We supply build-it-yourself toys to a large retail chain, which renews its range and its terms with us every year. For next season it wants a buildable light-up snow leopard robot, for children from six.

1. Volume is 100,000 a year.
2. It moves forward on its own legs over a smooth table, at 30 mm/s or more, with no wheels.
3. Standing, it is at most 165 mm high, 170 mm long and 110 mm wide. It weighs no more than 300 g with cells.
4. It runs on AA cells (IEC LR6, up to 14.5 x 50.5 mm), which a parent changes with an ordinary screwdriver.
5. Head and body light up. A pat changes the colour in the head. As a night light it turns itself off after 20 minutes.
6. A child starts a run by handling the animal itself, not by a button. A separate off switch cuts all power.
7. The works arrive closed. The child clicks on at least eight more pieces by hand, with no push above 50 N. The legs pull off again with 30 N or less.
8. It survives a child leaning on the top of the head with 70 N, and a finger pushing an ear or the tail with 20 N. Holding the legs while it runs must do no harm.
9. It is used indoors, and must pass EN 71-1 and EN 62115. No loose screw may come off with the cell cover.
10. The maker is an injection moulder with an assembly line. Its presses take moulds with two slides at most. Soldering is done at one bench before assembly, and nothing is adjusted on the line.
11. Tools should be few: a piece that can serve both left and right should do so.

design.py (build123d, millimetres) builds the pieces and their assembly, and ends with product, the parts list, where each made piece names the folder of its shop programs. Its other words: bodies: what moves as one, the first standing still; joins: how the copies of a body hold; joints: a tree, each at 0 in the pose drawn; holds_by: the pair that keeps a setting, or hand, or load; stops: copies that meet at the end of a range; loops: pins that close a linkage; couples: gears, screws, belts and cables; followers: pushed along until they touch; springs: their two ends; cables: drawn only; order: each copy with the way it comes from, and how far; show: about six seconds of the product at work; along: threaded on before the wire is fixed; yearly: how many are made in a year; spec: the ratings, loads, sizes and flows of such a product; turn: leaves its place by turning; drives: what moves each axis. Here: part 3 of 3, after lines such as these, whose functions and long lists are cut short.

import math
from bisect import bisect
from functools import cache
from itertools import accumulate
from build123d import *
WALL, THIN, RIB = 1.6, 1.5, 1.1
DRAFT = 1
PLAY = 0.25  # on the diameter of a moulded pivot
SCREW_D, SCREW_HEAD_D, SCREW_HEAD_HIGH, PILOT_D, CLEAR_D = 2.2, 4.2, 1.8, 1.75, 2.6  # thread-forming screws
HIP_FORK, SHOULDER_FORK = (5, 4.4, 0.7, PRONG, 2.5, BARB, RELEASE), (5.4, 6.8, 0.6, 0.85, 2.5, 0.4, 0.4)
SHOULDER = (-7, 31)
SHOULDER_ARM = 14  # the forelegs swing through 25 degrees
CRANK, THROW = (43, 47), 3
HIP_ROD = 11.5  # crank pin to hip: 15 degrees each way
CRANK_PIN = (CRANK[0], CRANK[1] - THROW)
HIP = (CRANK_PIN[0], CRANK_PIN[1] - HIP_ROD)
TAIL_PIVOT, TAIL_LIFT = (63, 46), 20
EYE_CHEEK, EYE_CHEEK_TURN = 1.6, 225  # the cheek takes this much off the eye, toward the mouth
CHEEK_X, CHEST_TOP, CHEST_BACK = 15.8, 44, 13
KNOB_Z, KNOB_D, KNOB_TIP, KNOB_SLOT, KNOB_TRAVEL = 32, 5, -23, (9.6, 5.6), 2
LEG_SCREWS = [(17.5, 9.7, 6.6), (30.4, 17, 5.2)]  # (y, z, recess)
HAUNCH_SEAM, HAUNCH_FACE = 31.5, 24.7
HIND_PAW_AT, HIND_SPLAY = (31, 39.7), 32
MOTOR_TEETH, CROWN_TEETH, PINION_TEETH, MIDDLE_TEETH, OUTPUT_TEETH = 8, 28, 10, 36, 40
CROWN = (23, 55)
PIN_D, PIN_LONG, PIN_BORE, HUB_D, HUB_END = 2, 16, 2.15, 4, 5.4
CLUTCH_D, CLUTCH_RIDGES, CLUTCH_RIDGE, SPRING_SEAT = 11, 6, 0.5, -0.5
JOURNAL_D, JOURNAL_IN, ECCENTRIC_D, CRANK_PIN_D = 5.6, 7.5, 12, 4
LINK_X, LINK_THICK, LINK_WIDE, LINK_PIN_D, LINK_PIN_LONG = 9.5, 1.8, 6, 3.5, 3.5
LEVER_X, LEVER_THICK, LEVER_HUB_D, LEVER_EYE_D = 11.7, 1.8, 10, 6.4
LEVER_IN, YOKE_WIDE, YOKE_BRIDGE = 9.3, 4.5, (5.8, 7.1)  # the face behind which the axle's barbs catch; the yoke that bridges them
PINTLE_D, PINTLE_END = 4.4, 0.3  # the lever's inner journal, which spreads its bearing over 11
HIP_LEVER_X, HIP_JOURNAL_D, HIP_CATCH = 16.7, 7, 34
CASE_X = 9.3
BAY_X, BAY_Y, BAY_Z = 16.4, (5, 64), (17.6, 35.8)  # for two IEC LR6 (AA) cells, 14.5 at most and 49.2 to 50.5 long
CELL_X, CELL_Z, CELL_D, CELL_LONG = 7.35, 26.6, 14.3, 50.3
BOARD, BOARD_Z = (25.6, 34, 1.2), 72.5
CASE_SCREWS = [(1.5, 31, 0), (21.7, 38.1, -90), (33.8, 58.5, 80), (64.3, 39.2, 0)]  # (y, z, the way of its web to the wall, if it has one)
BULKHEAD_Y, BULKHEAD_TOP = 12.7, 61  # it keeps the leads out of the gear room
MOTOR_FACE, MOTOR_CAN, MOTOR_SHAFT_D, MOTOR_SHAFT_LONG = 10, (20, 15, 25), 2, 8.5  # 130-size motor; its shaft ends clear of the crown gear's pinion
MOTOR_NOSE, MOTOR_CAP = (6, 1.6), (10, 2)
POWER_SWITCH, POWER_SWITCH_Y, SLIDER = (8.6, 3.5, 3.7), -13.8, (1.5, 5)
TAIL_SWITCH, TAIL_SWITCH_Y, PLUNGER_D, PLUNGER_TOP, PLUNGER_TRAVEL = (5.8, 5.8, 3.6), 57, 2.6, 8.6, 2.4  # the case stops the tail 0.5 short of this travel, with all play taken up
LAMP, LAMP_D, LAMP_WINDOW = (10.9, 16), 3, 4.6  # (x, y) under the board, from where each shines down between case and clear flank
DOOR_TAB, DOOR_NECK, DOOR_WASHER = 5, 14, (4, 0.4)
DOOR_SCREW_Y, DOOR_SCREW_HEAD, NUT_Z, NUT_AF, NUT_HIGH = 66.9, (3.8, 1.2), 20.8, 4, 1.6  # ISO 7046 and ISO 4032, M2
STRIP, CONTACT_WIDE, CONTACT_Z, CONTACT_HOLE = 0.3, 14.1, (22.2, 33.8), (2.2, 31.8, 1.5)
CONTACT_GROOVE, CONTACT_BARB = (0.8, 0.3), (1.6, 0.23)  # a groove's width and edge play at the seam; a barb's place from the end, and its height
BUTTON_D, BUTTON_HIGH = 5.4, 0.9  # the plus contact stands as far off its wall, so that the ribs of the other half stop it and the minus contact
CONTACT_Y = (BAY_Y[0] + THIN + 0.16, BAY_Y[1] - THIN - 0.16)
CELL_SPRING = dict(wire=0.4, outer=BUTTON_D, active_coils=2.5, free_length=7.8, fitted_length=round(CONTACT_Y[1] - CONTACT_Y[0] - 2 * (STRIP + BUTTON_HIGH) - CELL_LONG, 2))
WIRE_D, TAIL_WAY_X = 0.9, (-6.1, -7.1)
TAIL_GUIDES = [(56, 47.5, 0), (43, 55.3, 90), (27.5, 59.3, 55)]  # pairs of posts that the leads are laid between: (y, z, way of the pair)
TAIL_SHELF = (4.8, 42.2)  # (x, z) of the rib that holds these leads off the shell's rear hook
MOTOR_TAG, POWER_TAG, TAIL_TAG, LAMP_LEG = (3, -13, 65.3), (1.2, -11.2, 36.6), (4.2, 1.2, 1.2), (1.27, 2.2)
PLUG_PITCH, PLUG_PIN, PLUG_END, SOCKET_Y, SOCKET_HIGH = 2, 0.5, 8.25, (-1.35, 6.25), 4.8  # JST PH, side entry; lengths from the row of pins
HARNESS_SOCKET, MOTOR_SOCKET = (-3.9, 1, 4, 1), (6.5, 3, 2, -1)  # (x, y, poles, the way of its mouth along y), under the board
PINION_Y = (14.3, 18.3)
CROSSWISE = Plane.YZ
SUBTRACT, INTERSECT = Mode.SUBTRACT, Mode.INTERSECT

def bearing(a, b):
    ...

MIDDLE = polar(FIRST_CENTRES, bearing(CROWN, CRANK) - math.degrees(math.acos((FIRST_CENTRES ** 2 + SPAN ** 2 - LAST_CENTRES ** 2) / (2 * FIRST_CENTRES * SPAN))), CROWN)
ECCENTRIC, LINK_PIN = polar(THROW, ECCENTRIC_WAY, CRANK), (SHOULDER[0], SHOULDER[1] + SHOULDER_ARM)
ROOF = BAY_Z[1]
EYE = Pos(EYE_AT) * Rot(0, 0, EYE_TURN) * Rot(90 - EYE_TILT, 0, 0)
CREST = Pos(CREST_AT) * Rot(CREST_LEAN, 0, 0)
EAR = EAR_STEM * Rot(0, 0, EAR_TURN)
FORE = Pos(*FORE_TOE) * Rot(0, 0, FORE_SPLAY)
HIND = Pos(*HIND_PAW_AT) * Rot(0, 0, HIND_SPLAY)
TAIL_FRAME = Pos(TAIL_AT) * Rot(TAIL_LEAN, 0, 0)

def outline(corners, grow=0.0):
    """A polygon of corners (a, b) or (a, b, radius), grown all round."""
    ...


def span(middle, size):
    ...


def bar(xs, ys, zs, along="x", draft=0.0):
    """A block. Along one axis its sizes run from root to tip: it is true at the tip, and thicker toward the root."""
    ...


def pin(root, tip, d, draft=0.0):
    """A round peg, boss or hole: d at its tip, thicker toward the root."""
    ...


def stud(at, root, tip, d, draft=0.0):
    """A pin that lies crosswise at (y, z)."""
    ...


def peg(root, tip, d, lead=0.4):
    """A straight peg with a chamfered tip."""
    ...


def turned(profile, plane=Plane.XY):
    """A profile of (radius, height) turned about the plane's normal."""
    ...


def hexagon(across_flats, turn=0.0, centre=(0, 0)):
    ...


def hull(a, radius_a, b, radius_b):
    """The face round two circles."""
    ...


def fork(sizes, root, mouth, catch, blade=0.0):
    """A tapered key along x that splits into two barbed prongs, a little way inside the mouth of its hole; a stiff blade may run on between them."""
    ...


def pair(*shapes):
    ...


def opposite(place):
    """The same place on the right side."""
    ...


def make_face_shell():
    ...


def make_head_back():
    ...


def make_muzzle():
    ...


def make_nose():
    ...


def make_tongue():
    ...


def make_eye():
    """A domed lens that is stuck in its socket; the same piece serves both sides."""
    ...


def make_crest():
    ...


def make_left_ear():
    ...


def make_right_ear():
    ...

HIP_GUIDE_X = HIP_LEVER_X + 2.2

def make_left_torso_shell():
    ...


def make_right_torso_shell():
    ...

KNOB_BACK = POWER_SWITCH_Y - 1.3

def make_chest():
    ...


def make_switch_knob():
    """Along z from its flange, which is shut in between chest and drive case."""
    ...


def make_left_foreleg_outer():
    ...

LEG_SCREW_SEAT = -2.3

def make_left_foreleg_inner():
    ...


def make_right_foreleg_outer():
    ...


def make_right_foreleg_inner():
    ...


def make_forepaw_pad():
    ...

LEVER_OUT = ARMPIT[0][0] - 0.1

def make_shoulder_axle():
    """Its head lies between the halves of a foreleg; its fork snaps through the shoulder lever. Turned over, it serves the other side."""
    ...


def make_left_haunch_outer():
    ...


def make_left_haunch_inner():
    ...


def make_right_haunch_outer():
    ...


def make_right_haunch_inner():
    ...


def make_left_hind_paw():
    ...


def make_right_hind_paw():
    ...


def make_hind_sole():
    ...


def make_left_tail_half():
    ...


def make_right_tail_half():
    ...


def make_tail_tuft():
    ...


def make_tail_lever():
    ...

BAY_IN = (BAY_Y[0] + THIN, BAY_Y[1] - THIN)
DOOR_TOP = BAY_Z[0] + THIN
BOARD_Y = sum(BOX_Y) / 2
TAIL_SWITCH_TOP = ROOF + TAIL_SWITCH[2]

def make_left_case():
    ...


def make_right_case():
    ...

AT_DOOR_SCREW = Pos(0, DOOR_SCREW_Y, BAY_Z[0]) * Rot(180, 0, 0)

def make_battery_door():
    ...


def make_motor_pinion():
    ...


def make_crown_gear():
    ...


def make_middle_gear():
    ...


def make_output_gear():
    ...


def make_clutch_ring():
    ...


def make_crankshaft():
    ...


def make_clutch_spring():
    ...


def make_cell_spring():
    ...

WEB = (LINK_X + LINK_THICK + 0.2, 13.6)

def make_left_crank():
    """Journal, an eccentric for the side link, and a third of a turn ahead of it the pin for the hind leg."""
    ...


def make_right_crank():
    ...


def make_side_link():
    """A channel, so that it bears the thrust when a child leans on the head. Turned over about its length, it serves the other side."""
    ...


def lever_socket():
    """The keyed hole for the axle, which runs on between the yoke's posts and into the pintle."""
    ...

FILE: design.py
def make_shoulder_lever():
    """It turns on its hub in the case's wall, and on a pintle near the seam; a yoke carries the pintle past the axle's barbs."""
    hub_d = LEVER_HUB_D - 0.06
    with BuildPart() as p:
        with BuildSketch(CROSSWISE.offset(LEVER_X)):
            add(hull((0, 0), LEVER_HUB_D / 2 + 0.1, (0, SHOULDER_ARM), LEVER_EYE_D / 2))
            with Locations((0, SHOULDER_ARM)):
                Circle((LINK_PIN_D + PLAY) / 2, mode=SUBTRACT)
        extrude(amount=LEVER_THICK)
        add([stud((0, 0), LEVER_X, YOKE_BRIDGE[0], hub_d - 0.04, 0.5), stud((0, 0), LEVER_X, LEVER_OUT, hub_d, 0.5), stud((0, 1.8), LEVER_X + 1, CHEEK_X - THIN - 0.35, LEVER_HUB_D + 0.3)])
        add([bar((YOKE_BRIDGE[0], LEVER_IN), sorted((way * YOKE_WIDE / 2, way * 8)), (-8, 8), "x", DRAFT) for way in (1, -1)], mode=SUBTRACT)
        add(peg((YOKE_BRIDGE[0], 0, 0), (PINTLE_END, 0, 0), PINTLE_D))
        add(lever_socket(), mode=SUBTRACT)
    return p.part


HIP_SHOULDER = HAUNCH_FACE - 0.05


def make_hip_lever():
    """Hangs on the crank pin; its journal slides in the torso shell, and its fork carries the haunch. Turned about, it serves the other side."""
    hip = (0, -HIP_ROD)
    with BuildPart() as p:
        with BuildSketch(CROSSWISE.offset(HIP_LEVER_X)):
            add(hull((0, 0), CRANK_PIN_D / 2 + 1.7, hip, HIP_JOURNAL_D / 2 + 2))
        extrude(amount=2)
        add([stud((0, 0), HIP_LEVER_X, WEB[1] + 0.2, CRANK_PIN_D + 3, DRAFT), stud(hip, HIP_LEVER_X + 2, HIP_SHOULDER, HIP_JOURNAL_D - 0.1, 0.5)])
        add(Pos(0, *hip) * fork(HIP_FORK, HIP_SHOULDER - 0.5, HAUNCH_FACE, HIP_CATCH))
        add([stud((0, 0), WEB[1], HIP_LEVER_X + 2, CRANK_PIN_D + PLAY), stud(hip, HIP_LEVER_X, HIP_SHOULDER - 1.6, HIP_JOURNAL_D - 3.2, DRAFT)], mode=SUBTRACT)
    return p.part


# ---------------------------------------------------------------- cell contacts and board
def contact_plate(wide):
    """Near each end, a barb on either edge bites into the floor of its groove."""
    (low, high), (at, tall), end = (z - CELL_Z for z in CONTACT_Z), CONTACT_BARB, wide / 2
    edge = [(end - at - 0.3, 0), (end - at - 0.2, tall), (end - at + 0.2, tall), (end - 0.6, 0), (end, 0, 0.3)]
    half = [(x, low - out, *radius) for x, out, *radius in edge] + [(x, high + out, *radius) for x, out, *radius in edge[::-1]]
    return half + [(-x, *rest) for x, *rest in half[::-1]]


def make_contact(wide, button_x, holes):
    """A plate with an embossed button for one cell, and holes for a lead."""
    cone = lambda z: Solid.make_cone(BUTTON_D / 2 + BUTTON_HIGH, BUTTON_D / 2, BUTTON_HIGH, Plane((button_x, 0, z)))
    with BuildPart() as p:
        with BuildSketch():
            add(Face(outline(contact_plate(wide))))
            with Locations(*holes):
                Circle(CONTACT_HOLE[2] / 2, mode=SUBTRACT)
        extrude(amount=STRIP)
        add(cone(STRIP))
        add(cone(0), mode=SUBTRACT)
    return p.part


LEAD_HOLES = [(way * (CELL_X - CONTACT_HOLE[0]), CONTACT_HOLE[1] - CELL_Z) for way in (1, -1)]
CELL_CONTACT, BRIDGE_CONTACT = (CONTACT_WIDE, 0, LEAD_HOLES), (CONTACT_WIDE + 2 * CELL_X, -CELL_X, LEAD_HOLES[:1])


def make_cell_contact():
    return make_contact(*CELL_CONTACT)


def make_bridge_contact():
    return make_contact(*BRIDGE_CONTACT)


def poles(x, y, count, way=1):
    """(x, y) of each pin of a socket, from right to left."""
    return [(x + (k - (count - 1) / 2) * PLUG_PITCH, y) for k in range(count)]


def make_board():
    with BuildPart() as p:
        with BuildSketch():
            RectangleRounded(*BOARD[:2], 1)
            with Locations(*((x, y - BOARD_Y) for x, y in poles(*HARNESS_SOCKET) + poles(*MOTOR_SOCKET))):
                Circle(0.75 / 2, mode=SUBTRACT)
            with Locations((0, LAMP[1] - BOARD_Y)), GridLocations(2 * LAMP[0], 2 * LAMP_LEG[0], 2, 2):
                Circle(0.9 / 2, mode=SUBTRACT)
        extrude(amount=BOARD[2])
    return p.part


# ---------------------------------------------------------------- bought parts
def make_motor():
    across, flats, long = MOTOR_CAN
    with BuildPart() as p:
        with BuildSketch():
            Circle(across / 2)
            Rectangle(flats, across + 1, mode=INTERSECT)
        extrude(amount=-long)
        add([pin((0, 0, 0), (0, 0, MOTOR_NOSE[1]), MOTOR_NOSE[0]), pin((0, 0, -long), (0, 0, -long - MOTOR_CAP[1]), MOTOR_CAP[0])])
        x, y, z = MOTOR_TAG
        add(pair(bar(span(x, 0.4), (CROWN[1] - z, 1 - across / 2), span(y - MOTOR_FACE, 1.6))))
        add([pin((0, 0, -long - 1), (0, 0, 5), MOTOR_SHAFT_D + 0.06), pin((0, 0, -2), (0, 0, 2 - long), 13.2)], mode=SUBTRACT)
    return p.part


def make_motor_rotor():
    with BuildPart() as p:
        add(peg((0, 0, -MOTOR_CAN[2] - 0.9), (0, 0, MOTOR_SHAFT_LONG), MOTOR_SHAFT_D, 0.2))
        add(pin((0, 0, -2.2), (0, 0, 2.2 - MOTOR_CAN[2]), 12.6))
    return p.part


def make_power_switch():
    wide, deep, high = POWER_SWITCH
    with BuildPart() as p:
        Box(wide, deep, high, align=(Align.CENTER, Align.MIN, Align.CENTER))
        add(pair(bar(span(POWER_TAG[0], 0.4), span(POWER_TAG[1] - POWER_SWITCH_Y, 0.8), (high / 2, POWER_TAG[2] - KNOB_Z))))
        add([bar(span(0, SLIDER[0] + KNOB_TRAVEL + 0.04), (0, 1), span(0, SLIDER[0] + 0.1)), bar(span(0, 4.1 + KNOB_TRAVEL), (0.4, 2.1), span(0, 2.7))], mode=SUBTRACT)
    return p.part


def make_power_switch_slider():
    with BuildPart() as p:
        add([bar(span(0, SLIDER[0]), (-SLIDER[1], 1), span(0, SLIDER[0])), bar(span(0, 4), (0.45, 2.05), span(0, 2.6))])
    return p.part


def make_tail_switch():
    with BuildPart() as p:
        Box(*TAIL_SWITCH, align=(Align.CENTER, Align.CENTER, Align.MIN))
        add([bar((TAIL_SWITCH[0] / 2, TAIL_TAG[0]), span(way * TAIL_TAG[1], 0.8), span(TAIL_TAG[2], 0.4)) for way in (1, -1)])
        add([pin((0, 0, 1), (0, 0, 5), PLUNGER_D + 0.08), pin((0, 0, 0.3), (0, 0, TAIL_SWITCH[2] - 0.4), PLUNGER_D + 1.48)], mode=SUBTRACT)
    return p.part


def make_tail_switch_plunger():
    with BuildPart() as p:
        add(turned([(0, 2.7), (PLUNGER_D / 2 + 0.7, 2.7), (PLUNGER_D / 2 + 0.7, 3.18), (PLUNGER_D / 2, 3.18), (PLUNGER_D / 2, PLUNGER_TOP, 1.2), (0, PLUNGER_TOP)]))
    return p.part


def make_lamp():
    with BuildPart() as p:
        add(turned([(0, 0), (1.9, 0), (1.9, 1), (LAMP_D / 2, 1), (LAMP_D / 2, 5.16, 1.45), (0, 5.16)]))
        add(pair(bar(span(LAMP_LEG[0], 0.5), span(0, 0.5), (-LAMP_LEG[1], 0))))
    return p.part


PLUG_Z, PLUG_FLOOR = -SOCKET_HIGH / 2, 1.4


def plug_wide(count):
    return (count + 1) * PLUG_PITCH - 0.1


def make_socket(count):
    """It hangs under the board by its pins, with its mouth toward +y and a keyway in its free wall."""
    wide, row = plug_wide(count), [span(x, PLUG_PIN) for x, _ in poles(0, 0, count)]
    with BuildPart() as p:
        add(bar(span(0, wide), SOCKET_Y, (-SOCKET_HIGH, 0)))
        add([bar(span(0, wide - 1), (PLUG_FLOOR, PLUG_END), span(PLUG_Z, SOCKET_HIGH - 1)), bar(span(0, 1.3), (PLUG_FLOOR + 1, PLUG_END), (-SOCKET_HIGH, PLUG_Z))], mode=SUBTRACT)
        add([bar(xs, (PLUG_FLOOR, PLUG_FLOOR + 3.4), span(PLUG_Z, PLUG_PIN)) for xs in row] + [bar(xs, span(0, PLUG_PIN), (0, BOARD[2] + 1)) for xs in row])
    return p.part


def make_plug(count):
    """Its crimped contacts grip the socket's pins."""
    wide, grip = plug_wide(count), PLUG_PIN - 0.04
    with BuildPart() as p:
        add([bar(span(0, wide - 1.1), (PLUG_FLOOR, PLUG_END), span(PLUG_Z, SOCKET_HIGH - 1.1)), bar(span(0, wide), (SOCKET_Y[1] + 0.5, PLUG_END), span(PLUG_Z, SOCKET_HIGH - 0.3))])
        add(bar(span(0, 1.1), (PLUG_FLOOR + 1.2, PLUG_END), (0.15 - SOCKET_HIGH, PLUG_Z)))
        add([bar(span(x, grip), (PLUG_FLOOR, PLUG_FLOOR + 4), span(PLUG_Z, grip)) for x, _ in poles(0, 0, count)], mode=SUBTRACT)
    return p.part


def make_harness_socket():
    return make_socket(HARNESS_SOCKET[2])


def make_harness_plug():
    return make_plug(HARNESS_SOCKET[2])


def make_motor_socket():
    return make_socket(MOTOR_SOCKET[2])


def make_motor_plug():
    return make_plug(MOTOR_SOCKET[2])


def make_cell():
    with BuildPart() as p:
        add(turned([(0, 0), (CELL_D / 2, 0, 0.4), (CELL_D / 2, CELL_LONG - 1.2, 0.4), (2.55, CELL_LONG - 1.2), (2.55, CELL_LONG), (0, CELL_LONG)]))
    return p.part


def make_screw(d, long, head_d, head_high, point):
    with BuildPart() as p:
        add(turned([(0, -long), (d / 2 - point[0], -long), (d / 2, point[1] - long), (d / 2, 0), (head_d / 2, 0), (head_d / 2, head_high, head_high / 2), (0, head_high)]))
        with BuildSketch(Plane.XY.offset(head_high)):
            Rectangle(d, 0.5)
            Rectangle(0.5, d)
        extrude(amount=-head_high / 2, mode=SUBTRACT)
    return p.part


def make_case_screw():
    return make_screw(SCREW_D, 16, SCREW_HEAD_D, SCREW_HEAD_HIGH, (0.9, 1.75))


def make_leg_screw():
    return make_screw(SCREW_D, 9.5, SCREW_HEAD_D, SCREW_HEAD_HIGH, (0.9, 1.75))


def countersunk(d, head_d, long):
    """The outline of a head of 90 degrees with its shank, down from the top face."""
    deep = DOOR_SCREW_HEAD[1] + 1
    return [(0, -long), (d / 2, -long), (d / 2, d / 2 - deep), (head_d / 2, head_d / 2 - deep), (head_d / 2, 0), (0, 0)]


def make_door_screw():
    with BuildPart() as p:
        add(turned(countersunk(2, DOOR_SCREW_HEAD[0], 6)))
        chamfer(p.edges().sort_by()[0], 0.25)
        with BuildSketch():
            Rectangle(2, 0.5)
            Rectangle(0.5, 2)
        extrude(amount=-0.9, mode=SUBTRACT)
    return p.part


def make_door_washer():
    with BuildPart() as p:
        with BuildSketch():
            Circle(DOOR_WASHER[0] / 2)
            Circle(1, mode=SUBTRACT)
        extrude(amount=DOOR_WASHER[1])
    return p.part


def make_door_nut():
    with BuildPart() as p:
        with BuildSketch():
            add(Face(outline(hexagon(NUT_AF))))
            Circle(1, mode=SUBTRACT)
        extrude(amount=NUT_HIGH)
    return p.part


def make_gear_pin():
    with BuildPart() as p:
        Cylinder(PIN_D / 2, PIN_LONG, align=(Align.CENTER, Align.CENTER, Align.MIN))
        chamfer(p.edges().filter_by(GeomType.CIRCLE), 0.2)
    return p.part


# ---------------------------------------------------------------- assembly
OUTWARD, INWARD, FORWARD, REARWARD, ABOUT_TURN = Rot(0, 90, 0), Rot(0, -90, 0), Rot(90, 0, 0), Rot(-90, 0, 0), Rot(0, 0, 180)
AT_CRANK, AT_SHOULDER, AT_CRANK_PIN = Pos(0, *CRANK), Pos(0, *SHOULDER), Pos(0, *CRANK_PIN)
AT_MOTOR = Pos(0, MOTOR_FACE, CROWN[1]) * REARWARD
AT_LINK = Pos(LINK_X + LINK_THICK / 2, *ECCENTRIC) * Rot(bearing(ECCENTRIC, LINK_PIN) - 180, 0, 0)
AT_LAMPS = [Pos(sign * LAMP[0], LAMP[1], BOARD_Z) * Rot(180, 0, 90) for sign in (1, -1)]
AT_HARNESS, AT_MOTOR_PLUG = (Pos(x, y, BOARD_Z) * Rot(0, 0, 90 - 90 * way) for x, y, _, way in (HARNESS_SOCKET, MOTOR_SOCKET))
AT_LEG_SCREWS = [FORE * Pos(LEG_SCREW_SEAT, y, z) * INWARD for y, z, _ in LEG_SCREWS]
AT_TAIL_SWITCH = Pos(0, TAIL_SWITCH_Y, ROOF) * ABOUT_TURN
CELL_SPRINGS = [(CELL_X, CONTACT_Y[1] - STRIP, -1), (-CELL_X, CONTACT_Y[0] + STRIP + BUTTON_HIGH, 1)]  # (x, y of its foot, the way that it pushes)
AT_CELL_SPRINGS = [Pos(x, y, CELL_Z) * Rot(-90 * way, 0, 0) for x, y, way in CELL_SPRINGS]
OFF = -KNOB_TRAVEL / 2

if __name__ == "__main__":
    eye, pad, axle, sole, link = make_eye(), make_forepaw_pad(), make_shoulder_axle(), make_hind_sole(), make_side_link()
    shoulder_lever, hip_lever, lamp, cell = make_shoulder_lever(), make_hip_lever(), make_lamp(), make_cell()
    case_screw, leg_screw, gear_pin, contact, cell_spring = make_case_screw(), make_leg_screw(), make_gear_pin(), make_cell_contact(), make_cell_spring()

    assembly = Compound(children=[
        Pos() * make_right_case(),  # Right case-1
        Pos() * make_left_case(),  # Left case-1
        *[Pos(CASE_X, y, z) * OUTWARD * case_screw for y, z, _ in CASE_SCREWS],  # Case screw
        Pos() * make_battery_door(),  # Battery door-1
        AT_DOOR_SCREW * make_door_screw(),  # Door screw-1
        Pos(0, DOOR_SCREW_Y, DOOR_TOP) * make_door_washer(),  # Door washer-1
        Pos(0, DOOR_SCREW_Y, NUT_Z) * make_door_nut(),  # Door nut-1
        *[place * Pos(0, 0, CELL_SPRING["fitted_length"]) * cell for place in AT_CELL_SPRINGS],  # Cell
        *[place * cell_spring for place in AT_CELL_SPRINGS],  # Cell spring
        Pos(CELL_X, CONTACT_Y[0] + BUTTON_HIGH, CELL_Z) * REARWARD * ABOUT_TURN * contact,  # Cell contact-1
        Pos(-CELL_X, CONTACT_Y[0], CELL_Z) * REARWARD * ABOUT_TURN * contact,  # Cell contact-2
        Pos(0, CONTACT_Y[1], CELL_Z) * FORWARD * make_bridge_contact(),  # Bridge contact-1
        Pos(0, BOARD_Y, BOARD_Z) * make_board(),  # Board-1
        *[place * lamp for place in AT_LAMPS],  # Flank lamp
        AT_HARNESS * make_harness_socket(),  # Harness socket-1
        AT_HARNESS * make_harness_plug(),  # Harness plug-1
        AT_MOTOR_PLUG * make_motor_socket(),  # Motor socket-1
        AT_MOTOR_PLUG * make_motor_plug(),  # Motor plug-1
        Pos(0, POWER_SWITCH_Y, KNOB_Z) * make_power_switch(),  # Power switch-1
        Pos(OFF, POWER_SWITCH_Y, KNOB_Z) * make_power_switch_slider(),  # Power switch slider-1
        Pos(OFF, KNOB_BACK, KNOB_Z) * FORWARD * make_switch_knob(),  # Switch knob-1
        AT_TAIL_SWITCH * make_tail_switch(),  # Tail switch-1
        AT_TAIL_SWITCH * make_tail_switch_plunger(),  # Tail switch plunger-1
        Pos() * make_tail_lever(),  # Tail lever-1
        AT_MOTOR * make_motor(),  # Motor-1
        AT_MOTOR * make_motor_rotor(),  # Motor rotor-1
        Pos(0, PINION_Y[0], CROWN[1]) * REARWARD * make_motor_pinion(),  # Motor pinion-1
        *[Pos(-PIN_LONG / 2, *at) * OUTWARD * gear_pin for at in (CROWN, MIDDLE)],  # Gear pin
        Pos(0, *CROWN) * make_crown_gear(),  # Crown gear-1
        Pos(0, *MIDDLE) * make_middle_gear(),  # Middle gear-1
        AT_CRANK * make_output_gear(),  # Output gear-1
        AT_CRANK * make_clutch_ring(),  # Clutch ring-1
        Pos(SPRING_SEAT, *CRANK) * OUTWARD * make_clutch_spring(),  # Clutch spring-1
        AT_CRANK * make_crankshaft(),  # Crankshaft-1
        AT_CRANK * make_left_crank(),  # Left crank-1
        AT_CRANK * make_right_crank(),  # Right crank-1
        AT_LINK * link,  # Side link-1
        opposite(AT_LINK) * Rot(0, 180, 0) * link,  # Side link-2
        AT_SHOULDER * shoulder_lever,  # Shoulder lever-1
        AT_SHOULDER * ABOUT_TURN * shoulder_lever,  # Shoulder lever-2
        AT_CRANK_PIN * hip_lever,  # Hip lever-1
        AT_CRANK_PIN * ABOUT_TURN * hip_lever,  # Hip lever-2
        Pos() * make_chest(),  # Chest-1
        Pos() * make_left_torso_shell(),  # Left torso shell-1
        Pos() * make_right_torso_shell(),  # Right torso shell-1
        FORE * make_left_foreleg_outer(),  # Left foreleg outer-1
        FORE * make_left_foreleg_inner(),  # Left foreleg inner-1
        opposite(FORE) * make_right_foreleg_outer(),  # Right foreleg outer-1
        opposite(FORE) * make_right_foreleg_inner(),  # Right foreleg inner-1
        FORE * pad,  # Forepaw pad-1
        opposite(FORE) * pad,  # Forepaw pad-2
        AT_SHOULDER * axle,  # Shoulder axle-1
        AT_SHOULDER * Rot(0, 180, 0) * axle,  # Shoulder axle-2
        *[place * leg_screw for place in AT_LEG_SCREWS + [opposite(at) for at in AT_LEG_SCREWS]],  # Leg screw
        Pos() * make_left_haunch_outer(),  # Left haunch outer-1
        Pos() * make_left_haunch_inner(),  # Left haunch inner-1
        Pos() * make_right_haunch_outer(),  # Right haunch outer-1
        Pos() * make_right_haunch_inner(),  # Right haunch inner-1
        HIND * make_left_hind_paw(),  # Left hind paw-1
        opposite(HIND) * make_right_hind_paw(),  # Right hind paw-1
        Pos(*HIND_PAW_AT) * sole,  # Hind sole-1
        opposite(Pos(*HIND_PAW_AT)) * sole,  # Hind sole-2
        Pos() * make_left_tail_half(),  # Left tail half-1
        Pos() * make_right_tail_half(),  # Right tail half-1
        TAIL_FRAME * make_tail_tuft(),  # Tail tuft-1
        Pos() * make_face_shell(),  # Face shell-1
        Pos() * make_head_back(),  # Head back-1
        Pos() * make_muzzle(),  # Muzzle-1
        Pos() * make_nose(),  # Nose-1
        Pos() * make_tongue(),  # Tongue-1
        EYE * eye,  # Eye-1
        opposite(EYE) * Rot(0, 0, 180 - 2 * EYE_CHEEK_TURN) * eye,  # Eye-2
        CREST * make_crest(),  # Crest-1
        EAR * make_left_ear(),  # Left ear-1
        opposite(EAR) * make_right_ear(),  # Right ear-1
    ])

# ---------------------------------------------------------------- product
LEFT, RIGHT, FRONT, REAR, ABOVE, BELOW = [1, 0, 0], [-1, 0, 0], [0, -1, 0], [0, 1, 0], [0, 0, 1], [0, 0, -1]
SIDES = [("left", "Left", 1, 1), ("right", "Right", 2, -1)]  # (name, name, number of its copies, sign of x)
WHITE, TURQUOISE, ICE = "white plastic", "#35c4b5 plastic", "clear #4fd0dc"


def made(material, finish, *names, **more):
    return {name: {"folder": name.lower().replace(" ", "_"), "material": material, "finish": finish, **more} for name in names}


def handed(*names):
    return [f"{side} {name}" for name in names for side in ("Left", "Right")]


def put(way, travel, *copies):
    return {"put": list(copies), "from": way, "travel": travel}


def group(name, first, *steps):
    return {"group": name, "steps": [{"put": first.split(", ")}, *steps]}


def towards(frame, way, sign=1):
    x, y, z = (Rot(*frame.orientation) * Pos(*way)).position
    return [round(sign * x, 4), round(y, 4), round(z, 4)]


def lead(colour, first_way, *points, last_way=ABOVE):
    """A stranded wire, 0.9 over its insulation, through these points of the drive case."""
    ways = [first_way, *([round(v, 3) for v in (Vector(b) - Vector(a)).normalized()] for a, b in zip(points, points[2:])), last_way]
    return {"d": WIRE_D, "finish": f"{colour} plastic", "through": [["frame", [round(v, 2) for v in at], way] for at, way in zip(points, ways)]}


def plug_end(connector, pole):
    x, y = poles(*connector)[pole]
    return x, y + connector[3] * PLUG_END, BOARD_Z + PLUG_Z


def out_of_bay(sign, y):
    """From a contact's hole, under its lip and up through the roof of the bay."""
    x, z = sign * CONTACT_HOLE[0], CONTACT_HOLE[1]
    return (x, y + STRIP, z - 0.3), (x, BAY_IN[0] + 3.6, z + 0.6), (x, BAY_IN[0] + 4.8, ROOF - 0.4)


def up_the_channel(pole):
    """Between the motor's seat and the bulkhead, to the harness plug."""
    x, y, z = plug_end(HARNESS_SOCKET, pole)
    way = (MOTOR_FACE + 1.3 + BULKHEAD_Y) / 2
    return (x, way - 0.1, CROWN[1] - 9), (x, way, CROWN[1] - 6), (x, way, CROWN[1]), (x, way, BULKHEAD_TOP + 2), (x, way + 0.2, z - 3.4), (x, y, z)


def plus_lead():
    """The one lead from half to half. Its loop lets the halves lie side by side, and is stowed under the motor as they close."""
    loop = [(2.8, 9.6, 39.5), (3.6, 4.2, 42.8), (5.4, -2.5, 44), (6, -5.2, 40.8), (5.8, -2.9, 36.8), (6.8, 2.5, 36.2), (4.8, 5.4, 39.6), (1.4, 3, 41.4), (POWER_TAG[0], -4.9, 39.2)]
    return lead("red", REAR, *out_of_bay(1, CONTACT_Y[0] + BUTTON_HIGH), *loop, POWER_TAG, last_way=FRONT)


def tail_lead(k):
    x, y, tag = TAIL_WAY_X[k], TAIL_SWITCH_Y + TAIL_TAG[1] * (2 * k - 1), 0.3 - TAIL_TAG[0]
    first, second, third = ((x, *at) for *at, _ in TAIL_GUIDES)
    end = plug_end(HARNESS_SOCKET, 3 - k)
    return lead("yellow", ABOVE, (tag, y, ROOF + TAIL_TAG[2]), (tag, y, TAIL_SHELF[1] - 1.5), (tag - 0.3 - 0.2 * k, y - 0.5 * k, TAIL_SHELF[1] + 1.6), (x + 0.5, first[1] + 0.2 * k, first[2] - 0.8),
                (x, first[1] - 0.4, first[2] + 1.6), (x, 52.5, 52), second, (x, 33.5, 53.8), third,
                (x + 0.6, 21.5, 61.6), (end[0] - 1, 16.5, 65.8), (end[0], 13, end[2] - 0.8), end, last_way=FRONT)


def motor_lead(colour, pole):
    (x, y, z), end = MOTOR_TAG, plug_end(MOTOR_SOCKET, pole)
    bend = [(end[0] - 0.8, y + 2.6, end[2] - 1.5)] if pole else [(0, y - 0.2, end[2] - 1), (end[0] - 1.4, y + 2.4, end[2] + 0.2)]
    return lead(colour, [0.7, 0, 0.7] if pole else ABOVE, (x * (2 * pole - 1), y, z), *bend, end, last_way=REAR)


def leg_groups(side, Side, n, sign):
    inner, outer = towards(FORE, RIGHT, sign), towards(FORE, LEFT, sign)
    return [group(f"{side} foreleg", f"{Side} foreleg inner-1", put([sign, 0, 0], 25, f"Shoulder axle-{n}"), put(outer, 15, f"Forepaw pad-{n}"), put(outer, 25, f"{Side} foreleg outer-1"),
                  put(inner, 25, f"Leg screw-{2 * n - 1}", f"Leg screw-{2 * n}")),
            group(f"{side} hind leg", f"{Side} haunch outer-1", put([-sign, 0, 0], 15, f"{Side} haunch inner-1"), put(BELOW, 15, f"{Side} hind paw-1"), put(BELOW, 10, f"Hind sole-{n}"))]


product = {
    "name": "Snap-together light-up bounding snow leopard robot",
    "yearly": 100000,
    "pieces": {
        **made("ABS", WHITE, "Face shell", "Head back", "Muzzle", "Chest", "Switch knob", "Battery door", *handed("case", "foreleg outer", "foreleg inner", "haunch outer", "haunch inner", "hind paw", "tail half")),
        **made("ABS", TURQUOISE, "Nose", "Tail tuft"),
        **made("ABS", "#d81f26 plastic", "Tongue"),
        **made("ABS", "black plastic", "Eye"),
        **made("PC", ICE, "Crest", *handed("ear", "torso shell")),
        **made("TPE", "white rubber", "Forepaw pad", "Hind sole"),
        **made("acetal (POM)", WHITE, "Motor pinion", "Middle gear", "Clutch ring", *handed("crank"), "Shoulder lever", "Shoulder axle", "Tail lever"),
        **made("PA6", "#ece6d6 plastic", "Crown gear", "Output gear", "Hip lever"),
        **made("PA6-GF30", "#ece6d6 plastic", "Side link"),
        **made("free-cutting steel 11SMnPb30", "steel", "Crankshaft"),
        **made("spring steel", "steel", "Clutch spring"),
        **made("spring steel", "nickel", "Cell spring"),
        **made("steel DC01", "nickel", "Cell contact", "Bridge contact"),
        **made("FR4", "green plastic", "Board"),
        "Motor": {"bought": "brushed DC motor, 130 size, 3 V 1.2 W, 8000 rpm, shaft 8.5 long", "material": "steel", "finish": "zinc steel", "grams": 12},
        "Motor rotor": {"bought": "brushed DC motor, 130 size, 3 V 1.2 W, 8000 rpm, shaft 8.5 long", "material": "steel", "finish": "steel", "grams": 5},
        "Power switch": {"bought": "slide switch SPST 6 V 1 A, 2 mm travel", "material": "steel", "finish": "zinc steel", "grams": 0.3},
        "Power switch slider": {"bought": "slide switch SPST 6 V 1 A, 2 mm travel", "material": "acetal (POM)", "finish": "black plastic", "grams": 0.05},
        "Tail switch": {"bought": "spring-return detector push switch 5.8 x 5.8, 0.5 N, 12 V 50 mA", "material": "PA6", "finish": "black plastic", "grams": 0.2},
        "Tail switch plunger": {"bought": "spring-return detector push switch 5.8 x 5.8, 0.5 N, 12 V 50 mA", "material": "acetal (POM)", "finish": "blue plastic", "grams": 0.05},
        "Flank lamp": {"bought": "white LED lamp, 3 mm, 60 degree beam, 3 V 20 mA, legs cropped", "material": "acrylic", "finish": "clear", "grams": 0.1},
        "Harness socket": {"bought": "JST PH header S4B-PH-K, 2 A", "material": "PA6", "finish": WHITE, "grams": 0.25},
        "Harness plug": {"bought": "JST PH plug PHR-4, 2 A", "material": "PA6", "finish": WHITE, "grams": 0.15},
        "Motor socket": {"bought": "JST PH header S2B-PH-K, 2 A", "material": "PA6", "finish": WHITE, "grams": 0.15},
        "Motor plug": {"bought": "JST PH plug PHR-2, 2 A", "material": "PA6", "finish": WHITE, "grams": 0.1},
        "Cell": {"bought": "CELL AA", "grams": 23},
        "Gear pin": {"bought": "ISO2338 2x16"},
        "Case screw": {"bought": "TAPPING 2.2x16"},
        "Leg screw": {"bought": "TAPPING 2.2x9.5"},
        "Door screw": {"bought": "countersunk screw with cross recess, ISO 7046 M2x6", "material": "steel", "finish": "zinc steel", "grams": 0.15,
                       "threads": [{"male": True, "d": 2, "pitch": 0.4, "from": [0, 0, -DOOR_SCREW_HEAD[1]], "to": [0, 0, -6]}]},
        "Door washer": {"bought": "retaining washer for M2 screws, 4 x 0.4", "material": "PA6", "finish": WHITE, "grams": 0.01},  # keeps the screw in the door
        "Door nut": {"bought": "ISO4032 M2"},
    },
    "bodies": {
        "frame": ["Right case-1", "Left case-1"],
        # The output gear turns with the shaft until the clutch slips, and then turns on it
        "crank": ["Crankshaft-1", "Clutch ring-1", "Output gear-1", "Clutch spring-1", "Left crank-1", "Right crank-1"],
        "middle gear": ["Middle gear-1"],
        "crown gear": ["Crown gear-1"],
        "rotor": ["Motor rotor-1", "Motor pinion-1"],
        **{f"{side} hind leg": [f"Hip lever-{n}", f"{Side} haunch inner-1", f"{Side} haunch outer-1", f"{Side} hind paw-1", f"Hind sole-{n}"] for side, Side, n, _ in SIDES},
        **{f"{side} link": [f"Side link-{n}"] for side, _, n, _ in SIDES},
        **{f"{side} foreleg": [f"Shoulder lever-{n}", f"Shoulder axle-{n}", f"{Side} foreleg outer-1", f"{Side} foreleg inner-1", f"Forepaw pad-{n}", f"Leg screw-{2 * n - 1}", f"Leg screw-{2 * n}"]
           for side, Side, n, _ in SIDES},
        "tail": ["Tail lever-1", "Left tail half-1", "Right tail half-1", "Tail tuft-1"],
        "plunger": ["Tail switch plunger-1"],
        "slider": ["Power switch slider-1", "Switch knob-1"],
    },
    # The factory glues (solvent cement on ABS, cyanoacrylate on soles). The child snaps on muzzle, head, ears and legs;
    # the head's six pegs slide into their slit sockets with the same push, about 40 N in all.
    "joins": [
        ["Motor pinion-1", "Motor rotor-1", "press"], ["Switch knob-1", "Power switch slider-1", "press"],
        ["Cell spring-1", "Bridge contact-1", "solder"], ["Cell spring-2", "Cell contact-2", "solder"],
        ["Cell contact-1", "Left case-1", "press"], ["Cell contact-2", "Right case-1", "press"],
        *(join for name in ("Harness", "Motor") for join in ([f"{name} socket-1", "Board-1", "solder"], [f"{name} plug-1", f"{name} socket-1", "press"])),
        ["Left tail half-1", "Right tail half-1", "glue"], ["Tongue-1", "Face shell-1", "glue"], ["Nose-1", "Muzzle-1", "glue"],
        ["Head back-1", "Face shell-1", "press"], ["Muzzle-1", "Face shell-1", "snap"],
        *(join for _, Side, n, _ in SIDES for join in (
            [f"{Side} crank-1", "Crankshaft-1", "press"], [f"Flank lamp-{n}", "Board-1", "solder"], [f"{Side} torso shell-1", f"{Side} case-1", "snap"],
            [f"Shoulder axle-{n}", f"Shoulder lever-{n}", "snap"], [f"{Side} haunch inner-1", f"Hip lever-{n}", "snap"], [f"{Side} haunch inner-1", f"{Side} haunch outer-1", "glue"],
            [f"{Side} hind paw-1", f"{Side} haunch outer-1", "glue"], [f"Hind sole-{n}", f"{Side} hind paw-1", "glue"], [f"Eye-{n}", "Face shell-1", "glue"], [f"{Side} ear-1", "Head back-1", "snap"],
            ["Tail tuft-1", f"{Side} tail half-1", "glue"], ["Face shell-1", f"{Side} case-1", "snap"], ["Head back-1", f"{Side} case-1", "snap"])),
    ],
    # It bounds like a rabbit at a walk, left and right together, and never leaves the floor: about 15 mm a turn, or 40 mm a second.
    # The crank turns its pins rearward along the bottom. The hind soles push while the forepaws slide ahead on their hard heels;
    # then the pads set down and pull while the hind legs draw forward. A hind leg's hinge is its crank pin; its journal at the hip slides in a slot.
    "joints": [
        {"name": "crank", "type": "hinge", "on": "frame", "moves": "crank", "at": [0, *CRANK], "axis": LEFT},
        {"name": "middle gear", "type": "hinge", "on": "frame", "moves": "middle gear", "at": [0, *MIDDLE], "axis": RIGHT},
        {"name": "crown gear", "type": "hinge", "on": "frame", "moves": "crown gear", "at": [0, *CROWN], "axis": LEFT},
        {"name": "motor", "type": "hinge", "on": "frame", "moves": "rotor", "at": [0, MOTOR_FACE, CROWN[1]], "axis": REAR},
        *(joint for side, _, _, sign in SIDES for joint in (
            {"name": f"{side} hip", "type": "hinge", "on": "crank", "moves": f"{side} hind leg", "at": [sign * HIP_LEVER_X, *CRANK_PIN], "axis": LEFT},
            {"name": f"{side} eccentric", "type": "hinge", "on": "crank", "moves": f"{side} link", "at": [sign * AT_LINK.position.X, *ECCENTRIC], "axis": LEFT},
            {"name": f"{side} shoulder", "type": "hinge", "on": "frame", "moves": f"{side} foreleg", "at": [sign * CASE_X, *SHOULDER], "axis": LEFT})),
        {"name": "tail", "type": "hinge", "on": "frame", "moves": "tail", "at": [0, *TAIL_PIVOT], "axis": LEFT, "range": [0, TAIL_LIFT]},
        {"name": "tail switch", "type": "slide", "on": "frame", "moves": "plunger", "at": [0, TAIL_SWITCH_Y, TAIL_SWITCH_TOP], "axis": BELOW, "range": [0, PLUNGER_TRAVEL]},
        {"name": "power", "type": "slide", "on": "frame", "moves": "slider", "at": [OFF, POWER_SWITCH_Y, KNOB_Z], "axis": LEFT, "range": [0, KNOB_TRAVEL], "holds_by": ["Power switch slider-1", "Power switch-1"]},
    ],
    "loops": [loop for side, _, _, sign in SIDES for loop in (
        {"between": ["frame", f"{side} hind leg"], "type": "slot", "along": ABOVE, "at": [sign * (HIP_GUIDE_X + 2), *HIP], "axis": LEFT},
        {"between": [f"{side} link", f"{side} foreleg"], "at": [sign * (LEVER_X + LEVER_THICK / 2), *LINK_PIN], "axis": LEFT})],
    "couples": [
        {"follows": "middle gear", "drive": "crank", "ratio": OUTPUT_TEETH / PINION_TEETH, "between": ["Middle gear-1", "Output gear-1"]},
        {"follows": "crown gear", "drive": "middle gear", "ratio": MIDDLE_TEETH / PINION_TEETH, "between": ["Crown gear-1", "Middle gear-1"]},
        {"follows": "motor", "drive": "crown gear", "ratio": CROWN_TEETH / MOTOR_TEETH, "between": ["Motor pinion-1", "Crown gear-1"]},
    ],
    "followers": [{"joint": "tail switch", "between": ["Tail switch plunger-1", "Tail lever-1"], "toward": -1}],
    "stops": [{"joint": "tail", "at": at, "between": ["Tail lever-1", "Left case-1"]} for at in (0, TAIL_LIFT)]
    + [{"joint": "power", "at": at, "between": ["Power switch slider-1", "Power switch-1"]} for at in (0, KNOB_TRAVEL)],
    "springs": [{"copy": "Clutch spring-1", "from": ["crank", [SPRING_SEAT, *CRANK]], "to": ["crank", [JOURNAL_IN, *CRANK]]},
                *({"copy": f"Cell spring-{n}", "from": ["frame", [x, y, CELL_Z]], "to": ["frame", [x, y + way * CELL_SPRING["fitted_length"], CELL_Z]]} for n, (x, y, way) in enumerate(CELL_SPRINGS, 1))],
    # 0.6 mN m at 8000 rpm through 50.4 to 1 and three meshes; the clutch slips at the peak
    "drives": [{"joint": "crank", "by": ["Motor-1", "Motor rotor-1"], "rated": 0.019, "peak": 0.035, "speed": 950}],
    # 3 V rail: two AA cells in series, 0.4 to 0.6 A running and 1.5 A as the motor starts. The plus lead runs through the chest's slide switch,
    # which stops everything, to the harness plug and the board's resettable fuse. Motor: MOSFET Q1 with a flyback diode, on the motor plug's two leads.
    # 3.6 V rail: boost converter U2, 50 mA, from cells down to 0.9 V each. It feeds the controller and, through an output and a resistor each,
    # the three colour LEDs and the two flank lamps with 7 to 11 mA apiece. These and the pat sensor sit on the board.
    # Tail switch: an input of the controller, on two leads of the harness plug.
    # The controller's program (a timed run, the colours, 20 minutes of night light) is loaded at TP1 and is not given here
    "cables": [
        plus_lead(),
        lead("red", REAR, (-POWER_TAG[0], *POWER_TAG[1:]), (-3, -4, 37.6), (-6.2, 7.5, 40.5), *up_the_channel(0), last_way=FRONT),
        lead("black", REAR, *out_of_bay(-1, CONTACT_Y[0]), (-3.2, 11.8, 40), *up_the_channel(1), last_way=FRONT),
        motor_lead("red", 0), motor_lead("blue", 1),
        *(tail_lead(k) for k in (0, 1)),
    ],
    "order": [
        group("motor", "Motor-1, Motor rotor-1", put(REAR, 10, "Motor pinion-1")),
        group("right crank", "Right crank-1", put(LEFT, 10, "Side link-2"), put(LEFT, 10, "Crankshaft-1")),
        group("left crank", "Left crank-1", put(RIGHT, 10, "Side link-1")),
        group("left case", "Left case-1", put(RIGHT, 20, "Cell contact-1")),
        # The harness is plugged in while the board still stands out of the open half.
        group("board", "Board-1", put(BELOW, 10, "Flank lamp-1", "Flank lamp-2", "Harness socket-1", "Motor socket-1"), put(REAR, 8, "Harness plug-1")),
        group("minus contact", "Cell contact-2", put(REAR, 5, "Cell spring-2")),
        group("bridge contact", "Bridge contact-1", put(FRONT, 5, "Cell spring-1")),
        group("tail", "Left tail half-1", put(RIGHT, 15, "Tail lever-1"), put(RIGHT, 15, "Right tail half-1"), put(towards(TAIL_FRAME, ABOVE), 15, "Tail tuft-1")),
        *(step for side in SIDES for step in leg_groups(*side)),
        group("muzzle", "Muzzle-1", put(FRONT, 10, "Nose-1")),
        group("face", "Face shell-1", *(put(towards(EYE, ABOVE, sign), 10, f"Eye-{n}") for _, _, n, sign in SIDES), put(FRONT, 20, "Tongue-1"), put(FRONT, 20, "@muzzle"), put(REAR, 60, "Crest-1")),
        {"put": ["Right case-1"]},
        put(RIGHT, 30, "@right crank"), put(LEFT, 25, "Clutch ring-1"), put(LEFT, 25, "Output gear-1"), put(LEFT, 25, "Gear pin-1", "Gear pin-2"),
        put(LEFT, 25, "Middle gear-1"), put(LEFT, 25, "Clutch spring-1"), put(LEFT, 25, "@motor"), put(LEFT, 25, "Crown gear-1"),
        put(LEFT, 20, "Power switch-1", "Power switch slider-1"), put(LEFT, 20, "Tail switch-1", "Tail switch plunger-1"), put(LEFT, 20, "@tail"),
        put(LEFT, 30, "@minus contact"), put(LEFT, 30, "@bridge contact"), put(LEFT, 30, "Door nut-1"), put(LEFT, 30, "@board"), put(FRONT, 6, "Motor plug-1"),
        put(LEFT, 35, "@left case"), put(LEFT, 25, *(f"Case screw-{k + 1}" for k in range(len(CASE_SCREWS)))), put(LEFT, 20, "@left crank"),
        *(put([sign, 0, 0], 20, f"Shoulder lever-{n}", f"Hip lever-{n}") for _, _, n, sign in SIDES),
        put(FRONT, 15, "Switch knob-1"), put(FRONT, 45, "Chest-1"), put(LEFT, 40, "Left torso shell-1"), put(RIGHT, 40, "Right torso shell-1"),
        put(FRONT, 60, "@face"), {"put": ["Head back-1"], "path": [[0, 10, 0], [0, 0, 90]]},
        *(put(towards(EAR, ABOVE, sign), 20, f"{Side} ear-1") for _, Side, _, sign in SIDES),
        *(put([sign, 0, 0], 30, f"@{side} {leg}") for leg in ("foreleg", "hind leg") for side, _, _, sign in SIDES),
        # Each cell goes in aslant, minus end first. The washer is pushed on the screw behind the door beforehand, and the three come in together
        put(BELOW, 25, "Cell-1"), put(BELOW, 25, "Cell-2"), put(BELOW, 10, "Door washer-1"),
        {"put": ["Battery door-1"], "turn": {"at": [0, BAY_Y[0] + THIN / 2, DOOR_TOP + 0.6], "axis": RIGHT, "angle": 3}, "path": [[0, 2.5, -0.13], [0, 0, -15]]}, put(BELOW, 12, "Door screw-1"),
    ],
    "show": [{"move": {"power": KNOB_TRAVEL}, "seconds": 0.5}, {"light": True, "seconds": 0.5}, {"move": {"tail": TAIL_LIFT}, "seconds": 0.6}, {"move": {"tail": 0}, "seconds": 0.4},
             {"move": {"crank": 1800}, "seconds": 4, "steady": True}],
    "spec": {"grams": 215, "volts": 3, "watts": 1.3, "use": "toy, indoor", "size": [None, None, 147],
             "loads": [{"on": "Crest-1", "newtons": 70, "way": BELOW}, {"on": "Left ear-1", "newtons": 20, "way": REAR}, {"joint": "tail", "newtons": 20}]},  # a child leans on it, and pushes with a finger
}
